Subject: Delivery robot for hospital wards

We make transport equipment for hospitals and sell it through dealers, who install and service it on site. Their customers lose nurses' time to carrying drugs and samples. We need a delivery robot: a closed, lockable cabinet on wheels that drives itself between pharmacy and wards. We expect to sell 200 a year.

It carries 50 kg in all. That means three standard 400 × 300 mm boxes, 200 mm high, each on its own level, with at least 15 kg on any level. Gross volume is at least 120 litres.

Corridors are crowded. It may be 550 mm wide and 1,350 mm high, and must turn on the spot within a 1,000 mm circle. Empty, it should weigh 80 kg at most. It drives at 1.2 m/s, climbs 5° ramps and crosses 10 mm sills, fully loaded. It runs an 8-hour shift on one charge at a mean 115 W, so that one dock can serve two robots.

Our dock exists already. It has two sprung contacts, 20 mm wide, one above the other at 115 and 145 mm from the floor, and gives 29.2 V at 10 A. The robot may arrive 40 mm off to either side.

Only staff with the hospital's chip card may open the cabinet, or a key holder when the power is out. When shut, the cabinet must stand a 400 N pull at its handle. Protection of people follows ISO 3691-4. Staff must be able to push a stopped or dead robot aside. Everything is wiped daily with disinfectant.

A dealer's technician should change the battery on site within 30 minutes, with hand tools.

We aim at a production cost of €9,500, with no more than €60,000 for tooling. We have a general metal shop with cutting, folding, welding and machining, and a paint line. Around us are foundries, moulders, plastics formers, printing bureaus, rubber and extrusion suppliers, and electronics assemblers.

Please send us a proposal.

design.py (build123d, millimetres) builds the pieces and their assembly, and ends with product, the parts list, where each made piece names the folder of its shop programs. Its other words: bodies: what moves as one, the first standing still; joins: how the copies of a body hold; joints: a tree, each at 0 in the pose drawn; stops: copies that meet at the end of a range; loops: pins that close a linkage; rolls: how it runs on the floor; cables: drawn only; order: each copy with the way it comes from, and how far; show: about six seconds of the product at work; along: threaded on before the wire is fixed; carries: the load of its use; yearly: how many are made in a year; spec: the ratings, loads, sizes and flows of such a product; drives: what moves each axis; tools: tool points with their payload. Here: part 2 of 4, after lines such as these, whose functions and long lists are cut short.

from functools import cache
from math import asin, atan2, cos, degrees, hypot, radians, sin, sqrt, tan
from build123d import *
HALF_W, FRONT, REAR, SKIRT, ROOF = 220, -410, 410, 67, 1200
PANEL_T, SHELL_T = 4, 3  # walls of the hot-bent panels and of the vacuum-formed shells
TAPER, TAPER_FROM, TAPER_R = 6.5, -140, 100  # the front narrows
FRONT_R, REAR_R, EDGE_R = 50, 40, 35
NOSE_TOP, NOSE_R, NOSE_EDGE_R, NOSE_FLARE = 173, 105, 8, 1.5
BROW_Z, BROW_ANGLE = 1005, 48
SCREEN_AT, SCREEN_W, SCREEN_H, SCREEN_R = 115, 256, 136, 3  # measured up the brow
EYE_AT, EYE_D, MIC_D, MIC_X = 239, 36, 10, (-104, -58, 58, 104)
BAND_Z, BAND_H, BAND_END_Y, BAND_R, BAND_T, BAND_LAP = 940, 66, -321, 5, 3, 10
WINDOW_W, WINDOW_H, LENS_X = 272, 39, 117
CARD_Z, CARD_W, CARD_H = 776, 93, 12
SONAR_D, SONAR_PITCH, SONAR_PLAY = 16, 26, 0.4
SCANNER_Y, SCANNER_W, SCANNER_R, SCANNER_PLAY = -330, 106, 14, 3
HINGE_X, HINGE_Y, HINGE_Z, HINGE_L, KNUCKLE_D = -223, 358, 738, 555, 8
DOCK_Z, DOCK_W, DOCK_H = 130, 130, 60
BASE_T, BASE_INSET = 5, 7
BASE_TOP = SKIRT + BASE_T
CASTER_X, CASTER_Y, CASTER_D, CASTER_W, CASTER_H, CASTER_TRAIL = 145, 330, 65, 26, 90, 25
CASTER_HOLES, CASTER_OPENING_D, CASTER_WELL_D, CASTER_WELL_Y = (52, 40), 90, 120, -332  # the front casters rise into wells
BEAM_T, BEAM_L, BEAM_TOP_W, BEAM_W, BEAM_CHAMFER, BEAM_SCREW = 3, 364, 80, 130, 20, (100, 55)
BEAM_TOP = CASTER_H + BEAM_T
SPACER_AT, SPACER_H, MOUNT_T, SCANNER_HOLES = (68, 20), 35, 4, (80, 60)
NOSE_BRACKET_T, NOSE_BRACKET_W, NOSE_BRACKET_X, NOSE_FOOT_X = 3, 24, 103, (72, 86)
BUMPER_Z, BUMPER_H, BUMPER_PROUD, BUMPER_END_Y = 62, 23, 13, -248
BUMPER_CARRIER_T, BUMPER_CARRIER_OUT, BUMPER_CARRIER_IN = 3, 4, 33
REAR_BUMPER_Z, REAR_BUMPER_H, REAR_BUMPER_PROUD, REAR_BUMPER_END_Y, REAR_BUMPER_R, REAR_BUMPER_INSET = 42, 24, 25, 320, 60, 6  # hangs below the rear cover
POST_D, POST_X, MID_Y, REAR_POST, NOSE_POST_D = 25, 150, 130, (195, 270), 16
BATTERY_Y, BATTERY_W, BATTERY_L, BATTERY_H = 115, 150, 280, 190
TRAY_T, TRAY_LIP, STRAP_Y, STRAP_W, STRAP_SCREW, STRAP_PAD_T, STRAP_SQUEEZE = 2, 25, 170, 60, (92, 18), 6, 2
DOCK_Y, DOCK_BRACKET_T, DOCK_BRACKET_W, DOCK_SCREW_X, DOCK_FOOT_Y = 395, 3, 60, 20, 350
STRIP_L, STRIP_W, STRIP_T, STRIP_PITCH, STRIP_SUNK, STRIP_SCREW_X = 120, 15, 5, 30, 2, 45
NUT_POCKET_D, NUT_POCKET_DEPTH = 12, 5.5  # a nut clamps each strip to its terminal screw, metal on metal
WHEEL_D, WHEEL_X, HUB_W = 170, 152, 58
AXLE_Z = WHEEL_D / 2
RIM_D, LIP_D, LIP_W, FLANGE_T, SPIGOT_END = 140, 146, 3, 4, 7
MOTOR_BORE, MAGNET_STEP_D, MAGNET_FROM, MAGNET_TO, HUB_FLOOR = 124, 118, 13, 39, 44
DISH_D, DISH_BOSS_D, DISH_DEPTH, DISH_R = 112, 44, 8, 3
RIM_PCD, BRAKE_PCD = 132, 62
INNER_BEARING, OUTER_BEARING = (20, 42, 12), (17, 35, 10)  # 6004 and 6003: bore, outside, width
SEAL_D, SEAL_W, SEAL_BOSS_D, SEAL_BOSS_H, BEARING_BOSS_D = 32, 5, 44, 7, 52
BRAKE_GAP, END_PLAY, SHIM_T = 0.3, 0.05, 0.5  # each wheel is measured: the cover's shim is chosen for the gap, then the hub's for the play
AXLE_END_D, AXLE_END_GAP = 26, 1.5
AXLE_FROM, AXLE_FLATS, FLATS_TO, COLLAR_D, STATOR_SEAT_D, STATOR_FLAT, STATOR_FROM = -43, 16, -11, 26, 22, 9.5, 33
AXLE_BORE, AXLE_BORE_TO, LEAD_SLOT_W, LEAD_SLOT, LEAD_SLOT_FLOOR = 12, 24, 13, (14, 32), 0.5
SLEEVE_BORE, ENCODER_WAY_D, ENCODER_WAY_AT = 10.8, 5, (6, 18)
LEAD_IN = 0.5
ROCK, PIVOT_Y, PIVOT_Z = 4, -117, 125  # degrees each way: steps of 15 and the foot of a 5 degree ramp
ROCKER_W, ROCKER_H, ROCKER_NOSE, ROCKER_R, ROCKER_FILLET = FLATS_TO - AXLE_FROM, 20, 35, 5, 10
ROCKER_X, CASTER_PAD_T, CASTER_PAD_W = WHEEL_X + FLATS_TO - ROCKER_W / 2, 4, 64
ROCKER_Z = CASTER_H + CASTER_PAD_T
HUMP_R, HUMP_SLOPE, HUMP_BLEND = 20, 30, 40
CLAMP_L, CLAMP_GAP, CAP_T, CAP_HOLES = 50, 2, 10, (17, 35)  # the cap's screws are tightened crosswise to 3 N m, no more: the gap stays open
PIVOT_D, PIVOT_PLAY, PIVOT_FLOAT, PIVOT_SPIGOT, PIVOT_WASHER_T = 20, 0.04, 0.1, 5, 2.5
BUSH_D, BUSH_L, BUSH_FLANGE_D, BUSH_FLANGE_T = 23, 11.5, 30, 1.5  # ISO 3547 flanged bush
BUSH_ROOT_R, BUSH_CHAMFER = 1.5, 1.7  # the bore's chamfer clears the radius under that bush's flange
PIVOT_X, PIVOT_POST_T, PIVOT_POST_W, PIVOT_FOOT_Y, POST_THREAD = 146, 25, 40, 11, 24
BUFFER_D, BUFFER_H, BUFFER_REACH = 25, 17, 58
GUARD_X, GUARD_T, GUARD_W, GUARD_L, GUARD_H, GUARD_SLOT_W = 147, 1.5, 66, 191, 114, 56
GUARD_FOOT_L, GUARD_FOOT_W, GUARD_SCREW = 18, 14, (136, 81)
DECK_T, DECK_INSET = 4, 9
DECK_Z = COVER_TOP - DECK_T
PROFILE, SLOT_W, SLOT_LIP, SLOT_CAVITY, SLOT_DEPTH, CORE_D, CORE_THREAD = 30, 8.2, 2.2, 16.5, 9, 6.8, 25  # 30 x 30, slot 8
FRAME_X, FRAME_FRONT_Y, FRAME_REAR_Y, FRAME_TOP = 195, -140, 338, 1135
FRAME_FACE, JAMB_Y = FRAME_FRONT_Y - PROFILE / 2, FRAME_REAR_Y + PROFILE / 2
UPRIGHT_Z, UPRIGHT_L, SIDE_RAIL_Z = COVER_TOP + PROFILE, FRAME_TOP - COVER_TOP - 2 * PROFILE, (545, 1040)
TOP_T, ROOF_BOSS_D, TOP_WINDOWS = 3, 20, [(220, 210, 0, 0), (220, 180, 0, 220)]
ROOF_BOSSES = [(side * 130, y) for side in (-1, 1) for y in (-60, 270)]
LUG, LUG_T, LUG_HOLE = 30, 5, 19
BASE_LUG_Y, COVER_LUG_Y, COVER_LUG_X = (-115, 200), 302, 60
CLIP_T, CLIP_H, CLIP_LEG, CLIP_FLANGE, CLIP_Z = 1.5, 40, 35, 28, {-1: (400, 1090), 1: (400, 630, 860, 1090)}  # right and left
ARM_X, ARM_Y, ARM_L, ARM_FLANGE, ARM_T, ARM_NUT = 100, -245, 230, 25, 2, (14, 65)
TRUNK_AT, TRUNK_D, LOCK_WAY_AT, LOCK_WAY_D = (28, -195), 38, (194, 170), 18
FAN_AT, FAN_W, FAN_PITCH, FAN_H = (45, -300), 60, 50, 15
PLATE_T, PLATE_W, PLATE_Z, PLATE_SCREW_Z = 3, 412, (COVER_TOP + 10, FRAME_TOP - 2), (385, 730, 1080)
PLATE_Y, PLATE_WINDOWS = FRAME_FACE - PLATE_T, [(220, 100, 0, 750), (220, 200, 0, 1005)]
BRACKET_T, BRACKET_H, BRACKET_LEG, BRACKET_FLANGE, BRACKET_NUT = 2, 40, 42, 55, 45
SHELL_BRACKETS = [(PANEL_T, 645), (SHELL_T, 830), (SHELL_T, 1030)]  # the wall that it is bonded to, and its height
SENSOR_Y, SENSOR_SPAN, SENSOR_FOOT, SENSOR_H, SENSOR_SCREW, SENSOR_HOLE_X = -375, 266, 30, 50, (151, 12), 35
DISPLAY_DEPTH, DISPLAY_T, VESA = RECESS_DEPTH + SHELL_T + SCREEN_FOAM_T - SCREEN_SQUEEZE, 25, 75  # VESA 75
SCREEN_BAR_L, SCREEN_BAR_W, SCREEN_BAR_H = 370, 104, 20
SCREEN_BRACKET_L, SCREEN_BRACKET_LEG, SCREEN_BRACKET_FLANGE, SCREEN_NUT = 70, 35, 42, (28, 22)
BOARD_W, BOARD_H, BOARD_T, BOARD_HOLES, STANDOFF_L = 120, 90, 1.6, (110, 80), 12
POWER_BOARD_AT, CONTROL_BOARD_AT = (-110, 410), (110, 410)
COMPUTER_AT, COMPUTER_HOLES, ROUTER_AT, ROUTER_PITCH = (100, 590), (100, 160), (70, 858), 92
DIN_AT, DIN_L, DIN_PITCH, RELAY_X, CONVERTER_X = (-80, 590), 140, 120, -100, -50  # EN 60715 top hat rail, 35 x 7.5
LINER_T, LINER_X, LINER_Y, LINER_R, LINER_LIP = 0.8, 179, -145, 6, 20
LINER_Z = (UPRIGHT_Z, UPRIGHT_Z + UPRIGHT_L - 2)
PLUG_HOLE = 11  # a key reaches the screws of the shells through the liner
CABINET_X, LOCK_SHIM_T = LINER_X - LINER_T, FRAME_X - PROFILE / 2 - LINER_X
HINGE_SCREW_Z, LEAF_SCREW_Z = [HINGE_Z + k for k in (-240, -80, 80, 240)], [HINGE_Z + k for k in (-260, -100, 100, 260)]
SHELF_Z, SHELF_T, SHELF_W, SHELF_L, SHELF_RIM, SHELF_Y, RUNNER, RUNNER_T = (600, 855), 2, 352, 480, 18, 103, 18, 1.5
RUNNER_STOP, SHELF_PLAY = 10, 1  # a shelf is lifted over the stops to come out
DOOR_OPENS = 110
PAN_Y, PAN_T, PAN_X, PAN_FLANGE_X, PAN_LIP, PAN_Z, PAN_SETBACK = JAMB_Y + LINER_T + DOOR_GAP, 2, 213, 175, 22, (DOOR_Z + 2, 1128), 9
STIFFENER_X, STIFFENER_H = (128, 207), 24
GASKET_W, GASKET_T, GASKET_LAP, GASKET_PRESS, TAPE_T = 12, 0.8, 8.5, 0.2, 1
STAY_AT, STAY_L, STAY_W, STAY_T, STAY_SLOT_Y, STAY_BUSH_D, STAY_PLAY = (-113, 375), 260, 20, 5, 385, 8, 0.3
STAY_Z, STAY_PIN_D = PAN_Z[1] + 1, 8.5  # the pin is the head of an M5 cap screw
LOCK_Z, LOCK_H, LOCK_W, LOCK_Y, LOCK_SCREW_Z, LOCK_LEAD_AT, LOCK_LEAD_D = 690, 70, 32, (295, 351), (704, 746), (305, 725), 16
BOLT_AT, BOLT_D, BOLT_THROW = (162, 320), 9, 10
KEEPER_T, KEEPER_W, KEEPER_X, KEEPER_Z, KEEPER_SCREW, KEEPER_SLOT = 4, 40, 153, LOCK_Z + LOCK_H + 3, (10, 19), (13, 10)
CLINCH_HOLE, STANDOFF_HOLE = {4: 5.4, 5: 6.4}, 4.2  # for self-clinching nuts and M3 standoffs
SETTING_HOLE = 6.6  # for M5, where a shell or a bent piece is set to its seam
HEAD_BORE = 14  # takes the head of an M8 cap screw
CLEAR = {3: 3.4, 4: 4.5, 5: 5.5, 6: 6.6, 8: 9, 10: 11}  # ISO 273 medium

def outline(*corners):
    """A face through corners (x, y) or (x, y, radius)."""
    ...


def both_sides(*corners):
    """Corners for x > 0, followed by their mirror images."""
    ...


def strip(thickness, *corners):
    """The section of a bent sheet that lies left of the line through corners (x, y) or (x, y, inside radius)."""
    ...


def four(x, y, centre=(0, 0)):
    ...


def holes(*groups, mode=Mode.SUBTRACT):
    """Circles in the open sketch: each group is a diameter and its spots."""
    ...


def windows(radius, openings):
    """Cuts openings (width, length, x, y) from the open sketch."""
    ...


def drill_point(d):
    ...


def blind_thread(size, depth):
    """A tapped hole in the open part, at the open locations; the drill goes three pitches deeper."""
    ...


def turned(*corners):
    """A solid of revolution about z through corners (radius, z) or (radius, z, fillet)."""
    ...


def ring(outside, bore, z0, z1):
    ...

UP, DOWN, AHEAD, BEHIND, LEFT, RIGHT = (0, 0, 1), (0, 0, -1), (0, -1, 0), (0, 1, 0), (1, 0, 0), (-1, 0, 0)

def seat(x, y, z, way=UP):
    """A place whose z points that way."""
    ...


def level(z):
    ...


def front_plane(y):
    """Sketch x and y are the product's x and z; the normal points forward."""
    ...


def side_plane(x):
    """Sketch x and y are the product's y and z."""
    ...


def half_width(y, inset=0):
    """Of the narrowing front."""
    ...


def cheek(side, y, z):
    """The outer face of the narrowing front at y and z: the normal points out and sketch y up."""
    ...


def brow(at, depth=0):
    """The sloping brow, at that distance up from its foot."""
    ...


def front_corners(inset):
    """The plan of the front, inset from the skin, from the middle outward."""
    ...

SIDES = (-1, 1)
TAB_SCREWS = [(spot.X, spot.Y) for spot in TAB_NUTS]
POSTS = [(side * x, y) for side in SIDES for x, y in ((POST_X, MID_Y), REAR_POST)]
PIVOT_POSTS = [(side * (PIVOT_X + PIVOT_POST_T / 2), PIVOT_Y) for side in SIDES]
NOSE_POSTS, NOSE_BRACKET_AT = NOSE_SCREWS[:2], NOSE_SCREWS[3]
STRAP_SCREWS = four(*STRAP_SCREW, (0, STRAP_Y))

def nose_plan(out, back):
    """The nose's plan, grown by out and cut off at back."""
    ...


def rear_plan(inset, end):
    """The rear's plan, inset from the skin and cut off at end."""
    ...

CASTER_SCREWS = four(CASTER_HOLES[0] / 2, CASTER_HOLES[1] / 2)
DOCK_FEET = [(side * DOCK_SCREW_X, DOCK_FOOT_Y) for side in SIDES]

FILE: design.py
def make_caster_beam():
    """A top hat across the base: it carries the rear casters and the dock strips."""
    rise, leg = CASTER_H - BASE_TOP, BEAM_TOP_W / 2 - BEAM_T
    with BuildPart() as beam:
        with BuildSketch(Plane.YZ):
            add(strip(BEAM_T, (-BEAM_W / 2, 0), (-leg, 0, BEAM_T), (-leg, rise, BEAM_T), (leg, rise, BEAM_T), (leg, 0, BEAM_T), (BEAM_W / 2, 0)))
        extrude(amount=BEAM_L / 2, both=True)
        chamfer(beam.edges().filter_by(Axis.Z).filter_by(lambda e: abs(e.center().Y) > BEAM_W / 2 - 0.1), BEAM_CHAMFER)
        with BuildSketch():
            casters = [(side * CASTER_X + x, y) for side in SIDES for x, y in CASTER_SCREWS]
            holes((CLEAR[6], casters), (CLEAR[5], four(*BEAM_SCREW)), (CLINCH_HOLE[5], [(x, y - CASTER_Y) for x, y in DOCK_FEET]), mode=Mode.ADD)
        extrude(amount=rise + BEAM_T, mode=Mode.SUBTRACT)
    return beam.part


def make_nose_bracket():
    """Reaches over the rocker to a rear screw of the nose."""
    top = NOSE_TOP - SHELL_T - NOSE_BRACKET_T
    with BuildPart() as bracket:
        with BuildSketch(Plane.XZ):
            add(strip(NOSE_BRACKET_T, (NOSE_FOOT_X[0] - 9, BASE_TOP), (NOSE_BRACKET_X, BASE_TOP, NOSE_BRACKET_T), (NOSE_BRACKET_X, top, NOSE_BRACKET_T), (NOSE_BRACKET_AT[0] + 9, top)))
        extrude(amount=NOSE_BRACKET_W / 2, both=True)
        with BuildSketch(level(BASE_TOP)):
            holes((CLEAR[5], [(x, 0) for x in NOSE_FOOT_X]), (3, [(NOSE_BRACKET_AT[0], 0)]), mode=Mode.ADD)
        extrude(amount=NOSE_TOP - BASE_TOP, mode=Mode.SUBTRACT)
    return bracket.part


SCANNER_SCREWS = four(SCANNER_HOLES[0] / 2, SCANNER_HOLES[1] / 2)


def make_scanner_mount():
    with BuildPart() as mount:
        with BuildSketch():
            RectangleRounded(2 * SPACER_AT[0] + 20, SCANNER_HOLES[1] + 20, 8)
            holes((CLEAR[5], four(*SPACER_AT) + SCANNER_SCREWS))
        extrude(amount=MOUNT_T)
    return mount.part


def make_battery_tray():
    end, side, ear = BATTERY_L / 2 + TRAY_T + 3, BATTERY_W / 2 + 1, STRAP_SCREW[0] + 10
    with BuildPart() as tray:
        with BuildSketch(Plane.YZ):
            add(strip(TRAY_T, (-end, TRAY_LIP), (-end, 0, TRAY_T), (end, 0, TRAY_T), (end, TRAY_LIP)))
        extrude(amount=side, both=True)
        with BuildSketch():
            with Locations((0, STRAP_Y - BATTERY_Y)):
                RectangleRounded(2 * ear, STRAP_W, 5)
        extrude(amount=TRAY_T)
        with Locations(*((x, y - BATTERY_Y) for x, y in STRAP_SCREWS)):
            Hole(CLEAR[5] / 2)
    return tray.part


STRAP_H = BATTERY_H + STRAP_PAD_T - STRAP_SQUEEZE


def make_battery_strap():
    leg, foot = BATTERY_W / 2 + 1, STRAP_SCREW[0] + 10
    with BuildPart() as strap:
        with BuildSketch(Plane.XZ):
            add(strip(TRAY_T, (-foot, 0), (-leg, 0, TRAY_T), (-leg, STRAP_H, TRAY_T), (leg, STRAP_H, TRAY_T), (leg, 0, TRAY_T), (foot, 0)))
        extrude(amount=STRAP_W / 2, both=True)
        with Locations(*four(*STRAP_SCREW)):
            Hole(SETTING_HOLE / 2)
    return strap.part


def make_strap_pad():
    with BuildPart() as pad:
        with BuildSketch():
            RectangleRounded(BATTERY_W - 10, STRAP_W - 4, 4)
        extrude(amount=-STRAP_PAD_T)
    return pad.part


DOCK_T, DOCK_R, STRIP_GROOVE = REAR - DOCK_Y, 3, STRIP_W + 0.4
STRIP_SCREWS, DOCK_SCREWS = four(STRIP_SCREW_X, STRIP_PITCH / 2), [(side * DOCK_SCREW_X, 0) for side in SIDES]
TERMINAL_SCREWS = STRIP_SCREWS[:2]


def make_dock_bracket():
    """Narrower than the block, so that the strips' screws and lugs stand free."""
    with BuildPart() as bracket:
        with BuildSketch(Plane.YZ):
            add(strip(DOCK_BRACKET_T, (DOCK_FOOT_Y - DOCK_Y - 12, 0), (0, 0, DOCK_BRACKET_T), (0, DOCK_Z + DOCK_H / 2 - BEAM_TOP)))
        extrude(amount=DOCK_BRACKET_W / 2, both=True)
        with Locations(*((x, y - DOCK_Y) for x, y in DOCK_FEET)):
            Hole(CLEAR[5] / 2)
        with BuildSketch(front_plane(0).location * Pos(0, DOCK_Z - BEAM_TOP)):
            holes((CLEAR[5], DOCK_SCREWS), mode=Mode.ADD)
        extrude(amount=DOCK_BRACKET_T, mode=Mode.SUBTRACT)
    return bracket.part


def make_dock_block():
    with BuildPart() as block:
        with BuildSketch():
            RectangleRounded(DOCK_W, DOCK_H, DOCK_R)
            holes((CLEAR[4], STRIP_SCREWS), (5, DOCK_SCREWS))
        extrude(amount=DOCK_T)
        with BuildSketch(level(DOCK_T)):
            with GridLocations(0, STRIP_PITCH, 1, 2):
                Rectangle(DOCK_W, STRIP_GROOVE)
        extrude(amount=-STRIP_SUNK, mode=Mode.SUBTRACT)
        with BuildSketch(level(DOCK_T - STRIP_SUNK)):
            holes((NUT_POCKET_D, TERMINAL_SCREWS), mode=Mode.ADD)
        extrude(amount=-NUT_POCKET_DEPTH, mode=Mode.SUBTRACT)
    return block.part


def make_dock_strip():
    with BuildPart() as contact:
        with BuildSketch():
            Rectangle(STRIP_L, STRIP_W)
        extrude(amount=STRIP_T)
        with Locations(*((side * STRIP_SCREW_X, 0, STRIP_T) for side in SIDES)):
            CounterSinkHole(CLEAR[4] / 2, 9 / 2, counter_sink_angle=90)
    return contact.part


# ---------------------------------------------------------------- drive wheel and rocker

AXLE_TO, RIM_THREAD = HUB_FLOOR + OUTER_BEARING[2], 10
INNER_SEAT_R, OUTER_SEAT_R = ((bearing[1] - 0.02) / 2 for bearing in (INNER_BEARING, OUTER_BEARING))  # N6, as the outer rings turn
INNER_JOURNAL_R, OUTER_JOURNAL_R = ((bearing[0] - 0.01) / 2 for bearing in (INNER_BEARING, OUTER_BEARING))  # g6, as the inner rings stand
COLLAR_FROM, STATOR_TO = INNER_BEARING[2] + SHIM_T, HUB_FLOOR - SHIM_T
RIM_SCREWS = [(spot.position.X, spot.position.Y) for spot in PolarLocations(RIM_PCD / 2, 6)]
BRAKE_SCREWS = [(spot.position.X, spot.position.Y) for spot in PolarLocations(BRAKE_PCD / 2, 3, start_angle=60)]
# Turned outlines as (radius, z), each from the end that it is cut from.
HUB_OUTSIDE = [(RIM_D / 2 - 1, FLANGE_T), (RIM_D / 2, FLANGE_T + 1), (RIM_D / 2, HUB_W - LIP_W), (LIP_D / 2, HUB_W - LIP_W)]
HUB_INSIDE = [(MOTOR_BORE / 2 + LEAD_IN, FLANGE_T), (MOTOR_BORE / 2, FLANGE_T + LEAD_IN), (MOTOR_BORE / 2, MAGNET_TO), (MAGNET_STEP_D / 2, MAGNET_TO), (MAGNET_STEP_D / 2, HUB_FLOOR),
              (OUTER_SEAT_R + LEAD_IN, HUB_FLOOR), (OUTER_SEAT_R, HUB_FLOOR + LEAD_IN), (OUTER_SEAT_R, AXLE_TO), (AXLE_END_D / 2, AXLE_TO)]
SPIGOT_R = MOTOR_BORE / 2 - 0.06
COVER_INNER = [(BEARING_BOSS_D / 2 - LEAD_IN, INNER_BEARING[2]), (BEARING_BOSS_D / 2, INNER_BEARING[2] - LEAD_IN), (BEARING_BOSS_D / 2, SPIGOT_END),
               (SPIGOT_R - LEAD_IN, SPIGOT_END), (SPIGOT_R, SPIGOT_END - LEAD_IN), (SPIGOT_R, FLANGE_T), (LIP_D / 2, FLANGE_T)]
COVER_OUTER = [(SEAL_BOSS_D / 2 - LEAD_IN, -SEAL_BOSS_H), (SEAL_BOSS_D / 2, LEAD_IN - SEAL_BOSS_H), (SEAL_BOSS_D / 2, 0), (LIP_D / 2, 0)]
COVER_BORE = [(INNER_SEAT_R + LEAD_IN, INNER_BEARING[2]), (INNER_SEAT_R, INNER_BEARING[2] - LEAD_IN), (INNER_SEAT_R, 0),
              (SEAL_D / 2 + LEAD_IN, 0), (SEAL_D / 2, -LEAD_IN), (SEAL_D / 2, -SEAL_BOSS_H)]
AXLE_INNER = [(INNER_JOURNAL_R - 1, AXLE_FROM), (INNER_JOURNAL_R, AXLE_FROM + 1), (INNER_JOURNAL_R, COLLAR_FROM), (COLLAR_D / 2, COLLAR_FROM)]
AXLE_OUTER = [(OUTER_JOURNAL_R - LEAD_IN, AXLE_TO), (OUTER_JOURNAL_R, AXLE_TO - LEAD_IN), (OUTER_JOURNAL_R, STATOR_TO), (STATOR_SEAT_D / 2 - LEAD_IN, STATOR_TO),
              (STATOR_SEAT_D / 2, STATOR_TO - LEAD_IN), (STATOR_SEAT_D / 2, STATOR_FROM), (COLLAR_D / 2, STATOR_FROM)]


def make_hub():
    floor = AXLE_TO + AXLE_END_GAP
    with BuildPart() as hub:
        add(turned(*HUB_OUTSIDE, (LIP_D / 2, HUB_W - 1), (LIP_D / 2 - 1, HUB_W), (0, HUB_W), (0, floor), (AXLE_END_D / 2, floor), *reversed(HUB_INSIDE)))
        add(turned((DISH_BOSS_D / 2, HUB_W), (DISH_BOSS_D / 2, HUB_W - DISH_DEPTH, DISH_R), (DISH_D / 2, HUB_W - DISH_DEPTH, DISH_R), (DISH_D / 2, HUB_W)), mode=Mode.SUBTRACT)
        with Locations(*(seat(x, y, FLANGE_T, DOWN) for x, y in RIM_SCREWS)):
            blind_thread(4, RIM_THREAD)
    return hub.part


def make_hub_cover():
    with BuildPart() as cover:
        add(turned(*COVER_INNER, *reversed(COVER_OUTER), *reversed(COVER_BORE)))
        with Locations(*(seat(x, y, 0, DOWN) for x, y in RIM_SCREWS + BRAKE_SCREWS)):
            CounterSinkHole(CLEAR[4] / 2, 9 / 2, depth=SPIGOT_END, counter_sink_angle=90)
    return cover.part


def make_axle():
    """Fixed and hollow; the leads leave by the slot and the bore"""
    with BuildPart() as axle:
        add(turned(*AXLE_INNER, *reversed(AXLE_OUTER), (0, AXLE_TO), (0, AXLE_BORE_TO + drill_point(AXLE_BORE)), (AXLE_BORE / 2, AXLE_BORE_TO), (AXLE_BORE / 2, AXLE_FROM)))
        with BuildSketch(Plane.XZ):
            for side in SIDES:
                add(outline((side * AXLE_FLATS / 2, AXLE_FROM), (side * COLLAR_D, AXLE_FROM), (side * COLLAR_D, FLATS_TO), (side * AXLE_FLATS / 2, FLATS_TO)))
            add(outline((STATOR_FLAT, STATOR_FROM), (COLLAR_D, STATOR_FROM), (COLLAR_D, HUB_FLOOR), (STATOR_FLAT, HUB_FLOOR)))
        extrude(amount=COLLAR_D, both=True, mode=Mode.SUBTRACT)
        with BuildSketch(side_plane(LEAD_SLOT_FLOOR)):
            with Locations((0, sum(LEAD_SLOT) / 2)):
                SlotOverall(LEAD_SLOT[1] - LEAD_SLOT[0], LEAD_SLOT_W, rotation=90)
        extrude(amount=COLLAR_D, mode=Mode.SUBTRACT)
    return axle.part


CAP_SCREWS, CAP_THREAD, CAP_Z = four(CAP_HOLES[0] / 2, CAP_HOLES[1] / 2), 16, AXLE_Z - AXLE_FLATS / 2
GROOVE_W, CLAMP_Z, ROCKER_TOP = INNER_BEARING[0] + 0.2, CAP_Z + CLAMP_GAP, ROCKER_Z + ROCKER_H
ROCKER_SCREW_Y = [way * CASTER_HOLES[0] / 2 - CASTER_Y for way in SIDES]


def rocker_outline():
    """In the product's y and z."""
    nose, tail, apex = -CASTER_Y - ROCKER_NOSE, CLAMP_L / 2, PIVOT_Z + HUMP_R / cos(radians(HUMP_SLOPE))
    hump = (apex - ROCKER_TOP) / tan(radians(HUMP_SLOPE))
    return outline((nose, ROCKER_Z), (-tail, ROCKER_Z, ROCKER_FILLET), (-tail, CLAMP_Z), (tail, CLAMP_Z), (tail, ROCKER_TOP, ROCKER_R),
                   (PIVOT_Y + hump, ROCKER_TOP, HUMP_BLEND), (PIVOT_Y, apex, HUMP_R), (PIVOT_Y - hump, ROCKER_TOP, HUMP_BLEND), (nose, ROCKER_TOP, ROCKER_R))


def make_rocker():
    """Holds the axle by its flats at one end and a caster at the other"""
    with BuildPart() as rocker:
        with BuildSketch(Plane.YZ):
            add(rocker_outline())
            with Locations((0, AXLE_Z)):
                Rectangle(GROOVE_W, AXLE_FLATS, mode=Mode.SUBTRACT)
        extrude(amount=ROCKER_W / 2, both=True)
        with Locations(*(seat(side * ROCKER_W / 2, PIVOT_Y, PIVOT_Z, (side, 0, 0)) for side in SIDES)):
            CounterSinkHole(BUSH_D / 2, BUSH_D / 2 + BUSH_CHAMFER, counter_sink_angle=90)
        with Locations(*((0, y, ROCKER_TOP) for y in ROCKER_SCREW_Y)):
            Hole(CLEAR[6] / 2)
        with Locations(*(seat(x, y, CLAMP_Z, DOWN) for x, y in CAP_SCREWS)):
            blind_thread(5, CAP_THREAD)
    return rocker.part


def make_axle_cap():
    with BuildPart() as cap:
        with BuildSketch():
            RectangleRounded(ROCKER_W, CLAMP_L + 2, 4)
            holes((CLEAR[5], CAP_SCREWS))
        extrude(amount=-CAP_T)
    return cap.part


def make_caster_pad():
    with BuildPart() as pad:
        with BuildSketch():
            RectangleRounded(2 * ROCKER_NOSE, CASTER_PAD_W, 7)
            holes((CLEAR[6], CASTER_SCREWS))
        extrude(amount=CASTER_PAD_T)
    return pad.part


# Along the pivot, z runs inward from the face of its post.
ROCKER_FROM = PIVOT_X - ROCKER_X - ROCKER_W / 2
JOURNAL_R, JOURNAL_FROM, JOURNAL_TO = (PIVOT_D - PIVOT_PLAY) / 2, ROCKER_FROM - BUSH_FLANGE_T - PIVOT_FLOAT, ROCKER_FROM + ROCKER_W + BUSH_FLANGE_T + PIVOT_FLOAT
SLEEVE_SPIGOT = [(JOURNAL_R - LEAD_IN, -PIVOT_SPIGOT), (JOURNAL_R, LEAD_IN - PIVOT_SPIGOT), (JOURNAL_R, 0), (BUSH_FLANGE_D / 2, 0)]
SLEEVE_JOURNAL = [(JOURNAL_R - LEAD_IN, JOURNAL_TO), (JOURNAL_R, JOURNAL_TO - LEAD_IN), (JOURNAL_R, JOURNAL_FROM), (BUSH_FLANGE_D / 2, JOURNAL_FROM)]
PIVOT_SEAT_DEPTH = PIVOT_SPIGOT + 0.5


def make_pivot_sleeve():
    """Its screw draws the collar against the post; the rocker turns between collar and washer"""
    return turned((CLEAR[10] / 2, -PIVOT_SPIGOT), *SLEEVE_SPIGOT, *reversed(SLEEVE_JOURNAL), (CLEAR[10] / 2, JOURNAL_TO))


def make_pivot_post():
    """Stands between base plate and deck, with the pivot's seat in its face at -x"""
    with BuildPart() as post:
        with BuildSketch():
            Rectangle(PIVOT_POST_T, PIVOT_POST_W)
        extrude(amount=DECK_Z - BASE_TOP)
        with Locations(seat(-PIVOT_POST_T / 2, 0, PIVOT_Z - BASE_TOP, RIGHT)):
            CounterSinkHole(PIVOT_D / 2, PIVOT_D / 2 + LEAD_IN, PIVOT_SEAT_DEPTH, 90)
            Hole(10 / 2)
        with Locations(*(seat(0, way * PIVOT_FOOT_Y, 0, DOWN) for way in SIDES), seat(0, 0, DECK_Z - BASE_TOP)):
            blind_thread(8, POST_THREAD)
    return post.part


def make_wheel_guard():
    """Keeps what the tyre throws away from the electrics. x runs outward from its inner face"""
    corner, relief, foot_x = 2 * GUARD_T + 1, 4 * GUARD_T, GUARD_SCREW[0] - GUARD_X
    with BuildPart() as guard:
        with BuildSketch():
            add(strip(GUARD_T, (GUARD_W, GUARD_L / 2), (0, GUARD_L / 2, GUARD_T), (0, -GUARD_L / 2, GUARD_T), (GUARD_W, -GUARD_L / 2)))
        extrude(amount=GUARD_H - corner)
        with BuildSketch(Plane.XZ):
            add(strip(GUARD_T, (GUARD_W, GUARD_H), (0, GUARD_H, GUARD_T), (0, GUARD_H / 2)))
        extrude(amount=GUARD_L / 2 - corner, both=True)
        with BuildSketch(Plane.YZ):
            SlotCenterToCenter(2 * (AXLE_Z - BASE_TOP - PIVOT_Y * sin(radians(ROCK))), GUARD_SLOT_W, rotation=90)
            with Locations(*((way * GUARD_SCREW[1], 0) for way in SIDES)):
                Rectangle(GUARD_FOOT_W + 4, 2 * relief)
        extrude(amount=GUARD_T, mode=Mode.SUBTRACT)
        with BuildSketch(*(front_plane(way * GUARD_SCREW[1]) for way in SIDES)):
            add(strip(GUARD_T, (-GUARD_FOOT_L, 0), (GUARD_T, 0, GUARD_T), (GUARD_T, relief)))
        extrude(amount=GUARD_FOOT_W / 2, both=True)
        with Locations(*((foot_x, way * GUARD_SCREW[1]) for way in SIDES)):
            Hole(CLEAR[4] / 2)
    return guard.part


# ---------------------------------------------------------------- deck and frame

UPRIGHTS = [(side * FRAME_X, y) for y in (FRAME_FRONT_Y, FRAME_REAR_Y) for side in SIDES]
ARM_SCREWS = [(side * (ARM_X + ARM_NUT[0]), ARM_Y + way * ARM_NUT[1]) for side in SIDES for way in SIDES]
SILL_SCREWS = [(side * COVER_LUG_X, REAR - PANEL_T - LUG_HOLE) for side in SIDES]
FANS, TRUNKS = ([(side * x, y) for side in SIDES] for x, y in (FAN_AT, TRUNK_AT))
FAN_SCREWS = [(x + way * FAN_PITCH / 2, y + way * FAN_PITCH / 2) for x, y in FANS for way in SIDES]


def make_deck():
    with BuildPart() as deck:
        with BuildSketch():
            add(outline(*both_sides(*front_corners(DECK_INSET), (HALF_W - DECK_INSET, REAR - BASE_INSET, REAR_R - BASE_INSET))))
            holes((CLEAR[8], POSTS + PIVOT_POSTS + UPRIGHTS), (SETTING_HOLE, ARM_SCREWS + TAB_SCREWS + SILL_SCREWS), (4, FAN_SCREWS), (TRUNK_D, TRUNKS), (LOCK_WAY_D, [LOCK_WAY_AT]))
            with Locations(*FANS):  # grilles
                for x in range(-24, 25, 8):
                    with Locations((x, 0)):
                        SlotOverall(2 * sqrt((FAN_W / 2 - 1) ** 2 - x**2), 5, rotation=90, mode=Mode.SUBTRACT)
            windows(25, [(260, 140, 0, (MID_Y + y) / 2) for y in (FRAME_FRONT_Y, FRAME_REAR_Y)])  # the liner covers them
        extrude(amount=DECK_T)
    return deck.part


def make_top_plate():
    edge, (x, y) = HALF_W - DECK_INSET, STAY_AT
    with BuildPart() as plate:
        with BuildSketch():
            add(outline((-edge, FRAME_FACE, 5), (edge, FRAME_FACE, 5), (edge, JAMB_Y, 5), (x + 15, JAMB_Y, 5), (x + 15, y + 13, 10), (x - 15, y + 13, 10), (x - 15, JAMB_Y, 5), (-edge, JAMB_Y, 5)))
            windows(30, TOP_WINDOWS)
            holes((CLEAR[8], UPRIGHTS), (SETTING_HOLE, ROOF_BOSSES), (STAY_BUSH_D + STAY_PLAY, [STAY_AT]))
        extrude(amount=TOP_T)
    return plate.part


def profile_corners():
    """Slotted aluminium profile, 30 x 30 with 8 mm slots."""
    face, mouth, cavity, core = PROFILE / 2, SLOT_W / 2, SLOT_CAVITY / 2, PROFILE / 2 - SLOT_DEPTH
    half = [(core, mouth), (core + cavity - mouth, cavity), (face - SLOT_LIP, cavity), (face - SLOT_LIP, mouth), (face, mouth), (face, face - 1)]
    side = [(x, -y) for x, y in reversed(half)] + half
    return [point for c, s in ((1, 0), (0, 1), (-1, 0), (0, -1)) for point in ((c * x - s * y, s * x + c * y) for x, y in side)]


def profile(length, tapped, counterbored=(), plain=()):
    """A length along z. Cross holes for M8 run along y; their heads sink into the -y side."""
    with BuildPart() as bar:
        with BuildSketch():
            add(outline(*profile_corners()))
            Circle(CORE_D / 2, mode=Mode.SUBTRACT)
        extrude(amount=length)
        if tapped:
            with Locations(seat(0, 0, 0, DOWN), seat(0, 0, length)):
                Hole(8 / 2, CORE_THREAD)
        for z in counterbored:
            with Locations(seat(0, -PROFILE / 2, z, AHEAD)):
                CounterBoreHole(CLEAR[8] / 2, HEAD_BORE / 2, SLOT_DEPTH, PROFILE)
        for z in plain:
            with Locations(seat(0, -PROFILE / 2, z, AHEAD)):
                Hole(CLEAR[8] / 2, PROFILE)
    return bar.part


CROSS_RAIL_L, SIDE_RAIL_L = 2 * FRAME_X + PROFILE, FRAME_REAR_Y - FRAME_FRONT_Y - PROFILE
UPRIGHT_BORES = [z - UPRIGHT_Z for z in SIDE_RAIL_Z]
RAIL_BORES, RAIL_HOLES = ([CROSS_RAIL_L / 2 + side * x for side in SIDES] for x in (POST_X, FRAME_X))


def make_upright():
    return profile(UPRIGHT_L, True, UPRIGHT_BORES)


def make_cross_rail():
    return profile(CROSS_RAIL_L, False, RAIL_BORES, RAIL_HOLES)


def make_side_rail():
    return profile(SIDE_RAIL_L, True)


# ---------------------------------------------------------------- electronics carriers

PLATE_SCREWS = [(side * FRAME_X, z) for side in SIDES for z in PLATE_SCREW_Z]
BRACKET_SCREWS = [(side * (half_width(PLATE_Y, wall) - BRACKET_NUT), z) for wall, z in SHELL_BRACKETS for side in SIDES]
BOARD_SCREWS = four(BOARD_HOLES[0] / 2, BOARD_HOLES[1] / 2)
STANDOFFS = [(cx + x, cz + z) for cx, cz in (POWER_BOARD_AT, CONTROL_BOARD_AT) for x, z in BOARD_SCREWS]
SENSOR_SCREWS = [spot for z in (CARD_Z, BAND_Z) for spot in four(*SENSOR_SCREW, (0, z))]
COMPUTER_SCREWS = four(COMPUTER_HOLES[0] / 2, COMPUTER_HOLES[1] / 2, COMPUTER_AT)
ROUTER_SCREWS, DIN_SCREWS = ([(x + side * pitch / 2, z) for side in SIDES] for (x, z), pitch in ((ROUTER_AT, ROUTER_PITCH), (DIN_AT, DIN_PITCH)))
PLATE_NUTS = SENSOR_SCREWS + COMPUTER_SCREWS + ROUTER_SCREWS + DIN_SCREWS


def make_electronics_plate():
    """Sketch x and y are the product's x and z."""
    with BuildPart() as plate:
        with BuildSketch():
            with Locations((0, sum(PLATE_Z) / 2)):
                RectangleRounded(PLATE_W, PLATE_Z[1] - PLATE_Z[0], 6)
            holes((SETTING_HOLE, PLATE_SCREWS + BRACKET_SCREWS), (STANDOFF_HOLE, STANDOFFS), (CLINCH_HOLE[4], PLATE_NUTS))
            windows(20, PLATE_WINDOWS)
        extrude(amount=PLATE_T)
    return plate.part


def make_sensor_bracket():
    leg, foot, reach = SENSOR_SPAN / 2, SENSOR_SPAN / 2 + SENSOR_FOOT, SENSOR_Y + BRACKET_T - PLATE_Y
    with BuildPart() as bracket:
        with BuildSketch():
            add(strip(BRACKET_T, (foot, 0), (leg, 0, BRACKET_T), (leg, reach, BRACKET_T), (-leg, reach, BRACKET_T), (-leg, 0, BRACKET_T), (-foot, 0)))
        extrude(amount=SENSOR_H / 2, both=True)
        with BuildSketch(Plane.XZ):
            holes((CLEAR[4], four(*SENSOR_SCREW) + [(side * SENSOR_HOLE_X, 0) for side in SIDES]), (20, [(0, 0)]), mode=Mode.ADD)
        extrude(amount=BRACKET_T - reach, mode=Mode.SUBTRACT)
    return bracket.part


DISPLAY_BACK = brow(SCREEN_AT, DISPLAY_DEPTH + DISPLAY_T)
VESA_SCREWS = four(VESA / 2, VESA / 2)


def screen_bracket_plane(side):
    """Where the plane of the screen's back meets the head's wall: x points inward, y away from the brow."""
    back, middle = -DISPLAY_BACK.z_dir, DISPLAY_BACK.origin
    along = back.cross(cheek(side, 0, 0).z_dir)
    return Plane((side * half_width(middle.Y, SHELL_T), middle.Y, middle.Z), x_dir=back.cross(along), z_dir=along)


SCREEN_BRACKETS = [screen_bracket_plane(side).location for side in SIDES]
SCREEN_NUTS = [place * seat(SCREEN_NUT[0], 0, way * SCREEN_NUT[1], BEHIND) for place in SCREEN_BRACKETS for way in SIDES]


def make_screen_bracket():
    """Bonded to the head's wall in a jig that sets the squeeze of the screen's gasket."""
    splay = tan(asin(sin(radians(TAPER)) * sin(radians(BROW_ANGLE))))
    with BuildPart() as bracket:
        with BuildSketch():
            add(strip(BRACKET_T, (-SCREEN_BRACKET_LEG * splay, SCREEN_BRACKET_LEG), (BRACKET_T * splay, -BRACKET_T, BRACKET_T), (SCREEN_BRACKET_FLANGE, -BRACKET_T)))
        extrude(amount=SCREEN_BRACKET_L / 2, both=True)
        with Locations(*(seat(SCREEN_NUT[0], 0, way * SCREEN_NUT[1], BEHIND) for way in SIDES)):
            Hole(CLINCH_HOLE[5] / 2, BRACKET_T)
    return bracket.part


def make_screen_bar():
    """A channel across the head; it presses the screen on its gasket."""
    half, ends = SCREEN_BAR_W / 2, [DISPLAY_BACK.to_local_coords(nut.position) for nut in SCREEN_NUTS]
    with BuildPart() as bar:
        with BuildSketch(Plane.YZ):
            add(strip(BRACKET_T, (half, -SCREEN_BAR_H), (half, 0, BRACKET_T), (-half, 0, BRACKET_T), (-half, -SCREEN_BAR_H)))
        extrude(amount=SCREEN_BAR_L / 2, both=True)
        with BuildSketch():
            holes((CLEAR[4], VESA_SCREWS), (30, [(0, 0)]), (SETTING_HOLE, [(end.X, end.Y) for end in ends]), mode=Mode.ADD)
        extrude(amount=-BRACKET_T, mode=Mode.SUBTRACT)
    return bar.part


def bare_board():
    with BuildPart() as board:
        with BuildSketch():
            Rectangle(BOARD_W, BOARD_H)
            holes((3.2, BOARD_SCREWS))
        extrude(amount=BOARD_T)
    return board.part


def make_power_board():
    return bare_board()


def make_control_board():
    return bare_board()


# ---------------------------------------------------------------- cabinet and door

def make_liner():
    """Floor, end wall and ceiling in one."""
    floor, ceiling = LINER_Z
    with BuildPart() as liner:
        with BuildSketch(Plane.YZ):
            add(strip(LINER_T, (JAMB_Y, ceiling + LINER_LIP), (JAMB_Y, ceiling, LINER_T), (LINER_Y, ceiling, LINER_R), (LINER_Y, floor, LINER_R), (JAMB_Y, floor, LINER_T), (JAMB_Y, floor - LINER_LIP)))
        extrude(amount=CABINET_X, both=True)
        with Locations(*(seat(x, LINER_Y, z, BEHIND) for x, z in BRACKET_SCREWS), *((x, y, ceiling) for x, y in ROOF_BOSSES)):
            Cylinder(PLUG_HOLE / 2, 2 * LINER_T, mode=Mode.SUBTRACT)
    return liner.part


LOCK_SCREWS, HINGE_SCREWS = [(FRAME_REAR_Y, z) for z in LOCK_SCREW_Z], [(-FRAME_X, z) for z in HINGE_SCREW_Z]
JAMB_SCREWS = [(side * FRAME_X, z) for side in SIDES for z in CLIP_Z[side]]


def liner_side(side):
    with BuildPart() as wall:
        with BuildSketch(level(LINER_Z[0])):
            add(strip(LINER_T, *[(side * LINER_X, LINER_Y), (side * LINER_X, JAMB_Y, LINER_T), (side * (FRAME_X + PROFILE / 2), JAMB_Y)][::side]))
        extrude(amount=LINER_Z[1] - LINER_Z[0])
        fillet(wall.edges().filter_by(Axis.X).group_by(Axis.Y)[0], LINER_R + LINER_T)
        with BuildSketch(front_plane(JAMB_Y)):
            holes((SETTING_HOLE, [(x, z) for x, z in HINGE_SCREWS + JAMB_SCREWS if x * side > 0]), mode=Mode.ADD)
        extrude(amount=-LINER_T, mode=Mode.SUBTRACT)
        if side > 0:
            with BuildSketch(side_plane(CABINET_X)):
                holes((SETTING_HOLE, LOCK_SCREWS), (LOCK_LEAD_D, [LOCK_LEAD_AT]), mode=Mode.ADD)
            extrude(amount=LINER_T, mode=Mode.SUBTRACT)
    return wall.part


def make_right_liner_side():
    return liner_side(-1)

def make_left_liner_side():
    return liner_side(1)


def make_lock_shim():
    """Fills the play between liner and upright under the lock's screws. Sketch x and y are the product's y and z."""
    with BuildPart() as shim:
        with BuildSketch():
            with Locations((FRAME_REAR_Y, LOCK_Z + LOCK_H / 2)):
                RectangleRounded(PROFILE - 6, LOCK_H, 3)
            holes((SETTING_HOLE, LOCK_SCREWS))
        extrude(amount=LOCK_SHIM_T)
    return shim.part


def make_runner():
    """An angle whose ends are turned up to stop the shelf."""
    end, clear = SHELF_L / 2 + SHELF_PLAY + RUNNER_T, 2 * RUNNER_T + 1
    with BuildPart() as runner:
        with BuildSketch(Plane.XZ):
            add(strip(RUNNER_T, (RUNNER, 0), (0, 0, RUNNER_T), (0, -RUNNER)))
        extrude(amount=SHELF_L / 2 - 10, both=True)
        with BuildSketch(side_plane(clear)):
            add(strip(RUNNER_T, (-end, RUNNER_STOP), (-end, -RUNNER_T, RUNNER_T), (end, -RUNNER_T, RUNNER_T), (end, RUNNER_STOP)))
        extrude(amount=RUNNER - clear)
    return runner.part


def make_shelf():
    corner = 2 * SHELF_T + 2  # the rims stop short of the corners, which drain
    with BuildPart() as shelf:
        for plane, span, length in ((Plane.XZ, SHELF_W, SHELF_L), (Plane.YZ, SHELF_L, SHELF_W)):
            with BuildSketch(plane):
                add(strip(SHELF_T, (-span / 2, SHELF_RIM), (-span / 2, 0, SHELF_T), (span / 2, 0, SHELF_T), (span / 2, SHELF_RIM)))
            extrude(amount=length / 2 - corner, both=True)
    return shelf.part


def stay_pin_reach(angle):
    """Where the stay's pin stands along the door, from the hinge, at that opening."""
    a, b, turn = STAY_AT[0] - HINGE_X, STAY_AT[1] - HINGE_Y, radians(angle)
    return a * cos(turn) + b * sin(turn) + sqrt(STAY_L**2 - (STAY_SLOT_Y - HINGE_Y + a * sin(turn) - b * cos(turn)) ** 2)


STAY_PIN, PAN_BACK = (HINGE_X + stay_pin_reach(0), STAY_SLOT_Y), REAR - PANEL_T - TAPE_T
LEAF_NUTS, KEEPER_NUTS = [(-FRAME_X, z) for z in LEAF_SCREW_Z], [(KEEPER_X + side * KEEPER_SCREW[0], KEEPER_Z + KEEPER_SCREW[1]) for side in SIDES]


def make_door_pan():
    (bottom, top), back = PAN_Z, PAN_BACK
    slot_from, slot_to = HINGE_X + stay_pin_reach(DOOR_OPENS) + STAY_PLAY / 2, STAY_PIN[0] + 3
    with BuildPart() as pan:
        with BuildSketch(Plane.YZ):
            add(strip(PAN_T, (back, top - PAN_LIP), (back, top, PAN_T), (PAN_Y, top, PAN_T), (PAN_Y, bottom, PAN_T), (back, bottom, PAN_T), (back, bottom + PAN_LIP)))
        extrude(amount=PAN_FLANGE_X, both=True)
        with BuildSketch(front_plane(PAN_Y)):
            with Locations((0, (bottom + top) / 2)):
                RectangleRounded(2 * PAN_X, top - bottom - 2 * PAN_SETBACK, 5)
        extrude(amount=-PAN_T)
        with BuildSketch(front_plane(PAN_Y)):
            holes((SETTING_HOLE, LEAF_NUTS + KEEPER_NUTS), mode=Mode.ADD)
        extrude(amount=-PAN_T, mode=Mode.SUBTRACT)
        with BuildSketch(level(top)):
            with Locations(((slot_from + slot_to) / 2, STAY_SLOT_Y)):
                SlotCenterToCenter(slot_to - slot_from, STAY_PIN_D + STAY_PLAY)
        extrude(amount=-PAN_T, mode=Mode.SUBTRACT)
    return pan.part


def door_stiffener(side, nuts):
    """A channel up the back of the pan: it leads a pull on the door to the hinge or the keeper."""
    (inner, outer), back = (side * x for x in STIFFENER_X), PAN_Y + PAN_T
    with BuildPart() as channel:
        with BuildSketch(level(PAN_Z[0] + PAN_SETBACK)):
            add(strip(PAN_T, *[(inner, back + STIFFENER_H), (inner, back, PAN_T), (outer, back, PAN_T), (outer, back + STIFFENER_H)][::side]))
        extrude(amount=PAN_Z[1] - PAN_Z[0] - 2 * PAN_SETBACK)
        with BuildSketch(front_plane(back)):
            holes((CLINCH_HOLE[5], nuts), mode=Mode.ADD)
        extrude(amount=-PAN_T, mode=Mode.SUBTRACT)
    return channel.part


def make_hinge_stiffener():
    return door_stiffener(-1, LEAF_NUTS)


def make_lock_stiffener():
    return door_stiffener(1, KEEPER_NUTS)


STAY_THREADS = [(0, 0), (STAY_L, 0)]


def make_stay():
    with BuildPart() as stay:
        with BuildSketch():
            with Locations((STAY_L / 2, 0)):
                SlotCenterToCenter(STAY_L, STAY_W)
            holes((5, STAY_THREADS))
        extrude(amount=STAY_T)
    return stay.part


def make_keeper():
    """Its origin lies on the door pan, at the underside of the tongue; the gasket draws the slot's far side against the bolt."""
    slot_y = BOLT_AT[1] - PAN_Y + (KEEPER_SLOT[1] - BOLT_D) / 2 - 0.05
    with BuildPart() as keeper:
        with BuildSketch(Plane.YZ):
            add(strip(KEEPER_T, (BOLT_AT[1] - PAN_Y - 11, 0), (0, 0, KEEPER_T), (0, KEEPER_SCREW[1] + 10)))
        extrude(amount=KEEPER_W / 2, both=True)
        fillet(keeper.edges().filter_by(Axis.Z).group_by(Axis.Y)[0], 10)
        with BuildSketch():
            with Locations((BOLT_AT[0] - KEEPER_X, slot_y)):
                SlotOverall(*KEEPER_SLOT)
        extrude(amount=KEEPER_T, mode=Mode.SUBTRACT)
        with BuildSketch(Plane.XZ):
            holes((CLEAR[5], [(x - KEEPER_X, z - KEEPER_Z) for x, z in KEEPER_NUTS]), mode=Mode.ADD)
        extrude(amount=KEEPER_T, mode=Mode.SUBTRACT)
    return keeper.part


# ---------------------------------------------------------------- bought: fasteners

def block(width, height, z0, z1, radius=0, at=(0, 0)):
    with BuildPart() as body:
        with BuildSketch(level(z0)):
            with Locations(at):
                RectangleRounded(width, height, radius) if radius else Rectangle(width, height)
        extrude(amount=z1 - z0)
    return body.part


def rod(d, z0, z1):
    return turned((0, z0), (d / 2, z0), (d / 2, z1), (0, z1))


def hexagon(flats, z0, z1):
    with BuildPart() as body:
        with BuildSketch(level(z0)):
            RegularPolygon(flats / 2, 6, major_radius=False)
        extrude(amount=z1 - z0)
    return body.part


def joined(*bodies, less=(), drilled=()):
    """One part of the bodies, less others, with holes (diameter, spots, z0, z1) along z."""
    with BuildPart() as part:
        add(bodies)
        if less:
            add(less, mode=Mode.SUBTRACT)
        for d, spots, z0, z1 in drilled:
            with BuildSketch(level(z0)):
                holes((d, spots), mode=Mode.ADD)
            extrude(amount=z1 - z0, mode=Mode.SUBTRACT)
    return part.part


def screw(d, length, head, key, socket):
    top = max(corner[1] for corner in head)
    return joined(turned((0, -length), (0.4 * d, -length), (d / 2, 0.1 * d - length), *head, (0, top)), less=[hexagon(key, top - socket, top)])


@cache
def cap_screw(d, length):
    r = {3: 5.5, 4: 7, 5: 8.5, 6: 10, 8: 13, 10: 16}[d] / 2
    return screw(d, length, [(d / 2, 0), (r, 0), (r, 0.9 * d), (r - 0.1 * d, d)], {3: 2.5, 4: 3, 5: 4, 6: 5, 8: 6, 10: 8}[d], 0.55 * d)


@cache
def button_screw(d, length):
    r = 0.95 * d
    return screw(d, length, [(d / 2, 0), (r, 0), (r, 0.08 * d), (0.75 * r, 0.36 * d), (0.42 * r, 0.55 * d)], 0.6 * d, 0.35 * d)


@cache
def sunk_screw(d, length):
    r = {3: 6.7, 4: 9}[d] / 2
    return screw(d, length, [(d / 2, d / 2 - r), (r, 0)], {3: 2, 4: 2.5}[d], 0.4 * d)


@cache
def tapping_screw(d, length):
    return joined(turned((0, -length), (0.1 * d, -length), (d / 2, 0.8 * d - length), (d / 2, 0), (0.95 * d, 0), (0.95 * d, 0.45 * d), (0.62 * d, 0.83 * d), (0, 0.83 * d)),
                  less=[block(d, 0.9, 0.4 * d, d), block(0.9, d, 0.4 * d, d)])


def nut(d, flats, height):
    return joined(hexagon(flats, 0, height), less=[rod(d, 0, height)])


def clinch_nut(size):
    shank, body = CLINCH_HOLE[size] / 2, {4: 7.9, 5: 8.7}[size] / 2
    return turned((size / 2, -0.9), (shank, -0.9), (shank, 0), (body, 0), (body, 2), (size / 2, 2))


def spacer(d, flats, length, stud):
    return joined(hexagon(flats, 0, length), rod(d, -stud, 0), less=[rod(d, length - 10, length)])


def make_slot_nut():
    """For the 8 mm slot; z = 0 is the profile's face."""
    with BuildPart() as body:
        with BuildSketch(Plane.XZ):
            add(outline(*both_sides((3.9, -0.6), (3.9, -SLOT_LIP), (7.8, -SLOT_LIP), (7.8, -4.6), (5.6, -6.8))))
        extrude(amount=10, both=True)
        Hole(5 / 2)
    return body.part


def snap_in(hole, wall, shut=False):
    """A bushing or a blanking plug: a flange on z = 0, and four barbed fingers that spring out behind the wall."""
    r, tip = hole / 2 - 0.1, -wall - 3
    bore = 0 if shut else r - 0.8
    body = turned((r - 0.8, tip), (r - 0.3, tip), (r + 0.45, -wall - 0.2), (r, -wall - 0.2), (r, 0), (r + 1.5, 0), (r + 1.5, 1.2), (bore, 1.2), *[(0, 0), (r - 0.8, 0)] * shut)
    return joined(body, less=[block(2 * hole, 1.5, tip, -0.1), block(1.5, 2 * hole, tip, -0.1)])


# ---------------------------------------------------------------- bought: running gear

def race(bearing, d, play):
    r, middle, half = d / 2 + play, bearing[2] / 2, 1.5 - play
    return [(r, 0), (r, middle - half), (r - 0.8, middle - half), (r - 0.8, middle + half), (r, middle + half), (r, bearing[2])]


def inner_ring(bearing, d):
    return turned((bearing[0] / 2, bearing[2]), (bearing[0] / 2, 0), *race(bearing, d, 0))


def outer_ring(bearing, d):
    return turned((bearing[1] / 2, bearing[2]), (bearing[1] / 2, 0), *race(bearing, d, 0.03))


def make_tyre():
    top = HUB_W - LIP_W
    return turned((RIM_D / 2, FLANGE_T), (WHEEL_D / 2, FLANGE_T, 10), (WHEEL_D / 2, top, 10), (RIM_D / 2, top))


AIR_GAP_D, STATOR_WEB = 110, STATOR_FROM + 5
LEAD_END = (17, 29.5)  # the stator's terminal


def make_stator():
    r, bore = AIR_GAP_D / 2 - 0.5, STATOR_SEAT_D / 2 - 0.01
    with BuildPart() as stator:
        add(turned((0, STATOR_FROM), (40, STATOR_FROM), (40, 9, 3), (r - 2, 9, 3), (r - 2, MAGNET_FROM + 1), (r, MAGNET_FROM + 1), (r, MAGNET_TO - 1), (r - 2, MAGNET_TO - 1),
                   (r - 2, HUB_FLOOR - 2, 2), (40, HUB_FLOOR - 2, 2), (40, STATOR_WEB), (16, STATOR_WEB), (16, HUB_FLOOR - 1), (0, HUB_FLOOR - 1)))
        add(block(6, 14, LEAD_END[1], STATOR_FROM, at=(LEAD_END[0], 0)))
        with BuildSketch():
            Circle(bore)
            split(bisect_by=side_plane(STATOR_FLAT), keep=Keep.BOTTOM)
            holes((CLEAR[3], BRAKE_SCREWS), (ENCODER_WAY_D, [ENCODER_WAY_AT]), mode=Mode.ADD)
        extrude(amount=HUB_FLOOR, mode=Mode.SUBTRACT)
    return stator.part


def make_axle_sleeve():
    return joined(ring(AXLE_BORE - 0.1, SLEEVE_BORE, AXLE_FROM, 0), ring(AXLE_BORE + 3, SLEEVE_BORE, AXLE_FROM - 2, AXLE_FROM))


def make_slot_grommet():
    with BuildPart() as grommet:
        with BuildSketch(side_plane(COLLAR_D / 2)):
            with Locations((0, sum(LEAD_SLOT) / 2)):
                for wall, mode in ((0, Mode.ADD), (0.8, Mode.SUBTRACT)):
                    SlotOverall(LEAD_SLOT[1] - LEAD_SLOT[0] - 2 * wall, LEAD_SLOT_W - 2 * wall, rotation=90, mode=mode)
        extrude(amount=-6)
    return grommet.part


BRAKE_D, BRAKE_FACE = 74, 17


def make_brake_body():
    return joined(ring(BRAKE_D, 44, BRAKE_FACE, STATOR_FROM), drilled=[(3, BRAKE_SCREWS, STATOR_FROM - 8, STATOR_FROM)])


def make_brake_disc():
    return joined(ring(BRAKE_D, BEARING_BOSS_D + 0.2, SPIGOT_END, BRAKE_FACE - BRAKE_GAP), drilled=[(4, BRAKE_SCREWS, SPIGOT_END, BRAKE_FACE - 2)])


def make_pivot_bush():
    bore, back, flange, end = PIVOT_D / 2, (BUSH_D + 0.04) / 2, BUSH_FLANGE_D / 2, BUSH_FLANGE_T - BUSH_L
    return turned((bore, end), (back, end), (back, 0, BUSH_ROOT_R), (flange, 0), (flange, BUSH_FLANGE_T), (bore, BUSH_FLANGE_T))


BUFFER_STUD = 10


def make_buffer():
    return joined(rod(BUFFER_D, 0, BUFFER_H), rod(6, -BUFFER_STUD, 0))


CASTER_PLATE_T, CASTER_RACE_Z, CASTER_AXLE_D = 6, 78, 8


def make_caster_plate():
    top = CASTER_H - CASTER_PLATE_T
    return joined(block(70, 58, top, CASTER_H, 7), rod(46, CASTER_RACE_Z, top), rod(12, CASTER_RACE_Z - 6.1, top), rod(20, CASTER_RACE_Z - 9, CASTER_RACE_Z - 6.1), drilled=[(6, CASTER_SCREWS, top, CASTER_H)])


def make_caster_fork():
    """Trails toward +x."""
    inner, top = CASTER_W / 2 + 1, CASTER_RACE_Z - 6
    with BuildPart() as fork:
        add(ring(50, 12.1, top, CASTER_RACE_Z - 0.05))
        for side in SIDES:
            with BuildSketch(front_plane(side * inner)):
                add(outline((-18, top), (-18, 55, 10), (CASTER_TRAIL - 7, CASTER_D / 2 - 13, 10), (CASTER_TRAIL + 13, CASTER_D / 2 - 7, 10), (18, top)))
            extrude(amount=-side * 3)
        with Locations(seat(CASTER_TRAIL, 0, CASTER_D / 2, AHEAD)):
            Cylinder(CASTER_AXLE_D / 2, 2 * inner + 2)
            add([hexagon(13, inner + 3, inner + 7), hexagon(13, -inner - 7, -inner - 3)])
    return fork.part


def make_caster_wheel():
    r, w, bore = CASTER_D / 2, CASTER_W / 2, CASTER_AXLE_D / 2 + 0.03
    half = [(bore, w + 0.9), (9, w + 0.9), (9, w - 3), (r - 11, w - 3), (r - 10, w), (r, w, 5)]
    return turned(*half, *((c[0], -c[1], *c[2:]) for c in reversed(half)))


def make_bumper():
    with BuildPart() as bumper:
        with BuildSketch(level(BUMPER_Z)):
            add(nose_plan(BUMPER_PROUD, BUMPER_END_Y))
        extrude(amount=BUMPER_H)
        fillet(bumper.edges().filter_by(Plane.XY).filter_by(lambda e: e.center().Y < BUMPER_END_Y - 1), 9)
        with BuildSketch(level(BUMPER_Z)):
            add(nose_plan(1 - BASE_INSET, 0))
        extrude(amount=BUMPER_H, mode=Mode.SUBTRACT)
        with BuildSketch(level(SKIRT)):  # grips the carrier's edge
            add(nose_plan(BUMPER_CARRIER_OUT, 0))
        extrude(amount=-BUMPER_CARRIER_T, mode=Mode.SUBTRACT)
    return bumper.part


def make_rear_bumper():
    """As wide as the front one, but deeper behind."""
    x = HALF_W + BUMPER_PROUD
    with BuildPart() as bumper:
        with BuildSketch(level(REAR_BUMPER_Z)):
            add(outline(*both_sides((x, REAR_BUMPER_END_Y), (x, REAR + REAR_BUMPER_PROUD, REAR_BUMPER_R))))
        extrude(amount=REAR_BUMPER_H)
        fillet(bumper.edges().filter_by(Plane.XY).filter_by(lambda e: e.center().Y > REAR_BUMPER_END_Y + 1), 9)
        with BuildSketch(level(REAR_BUMPER_Z)):
            add(rear_plan(REAR_BUMPER_INSET, 0))
        extrude(amount=REAR_BUMPER_H, mode=Mode.SUBTRACT)
    return bumper.part


# ---------------------------------------------------------------- bought: sensors and controls; z = 0 is the skin or the face that it is screwed to

SCANNER_BASE_H, SCANNER_H, SCANNER_HEAD_D = 63, 117, 84


def make_scanner():
    with BuildPart() as base:
        add(block(SCANNER_W, SCANNER_W, 0, SCANNER_BASE_H - 1, SCANNER_R))
        fillet(base.edges().group_by(Axis.Z)[-1], 3)
        with Locations((38, -38, SCANNER_BASE_H - 1)):  # status lamp
            Cylinder(6, 3)
    return joined(base.part, rod(SCANNER_HEAD_D, SCANNER_BASE_H - 1, SCANNER_BASE_H), drilled=[(5, SCANNER_SCREWS, 0, 8)])


def make_scanner_head():
    r = SCANNER_HEAD_D / 2
    return turned((0, SCANNER_BASE_H), (r, SCANNER_BASE_H), (r, SCANNER_H, 4), (0, SCANNER_H))


SONAR_BACK, SONAR_L = PANEL_T + 14, 46


def make_sonar():
    with BuildPart() as sonar:
        add(block(SONAR_L, 22, -SONAR_BACK, -PANEL_T, 4))
        with GridLocations(SONAR_PITCH, 0, 2, 1):
            add(turned((0, -PANEL_T), (SONAR_D / 2, -PANEL_T), (SONAR_D / 2, 0.3, 0.8), (0, 0.3)))
    return sonar.part


SENSOR_HOLES, SENSOR_D = [(side * SENSOR_HOLE_X, 0) for side in SIDES], SENSOR_Y - FRONT - SHELL_T - BAND_T - 1


def make_stereo_camera():
    with BuildPart() as camera:
        with BuildSketch():
            SlotOverall(WINDOW_W + 8, WINDOW_H + 8)
        extrude(amount=SENSOR_D)
        with Locations(*((side * LENS_X, 0, SENSOR_D) for side in SIDES)):
            add(turned((0, 0), (15, 0), (8, -4), (0, -2.5)), mode=Mode.SUBTRACT)
    return joined(camera.part, drilled=[(4, SENSOR_HOLES, 0, 9)])


def make_card_reader():
    return joined(block(CARD_W + 11, 40, 0, SENSOR_D + 1, 4), less=[block(CARD_W - 6, 3, 12, SENSOR_D + 1)], drilled=[(4, SENSOR_HOLES, 0, 9)])


EYE_BACK = 22


def make_brow_camera():
    with BuildPart() as bar:
        add(block(2 * MIC_X[-1] + 16, 24, -EYE_BACK, -10, 4))
        add(turned((0, -EYE_BACK), (EYE_D / 2 - 0.15, -EYE_BACK), (EYE_D / 2 - 0.15, -1, 1), (7, -1), (6, -2), (0, -1.5)))
        with Locations(*((x, 0) for x in MIC_X)):
            add(rod(MIC_D - 0.3, -10, -1))
    return bar.part
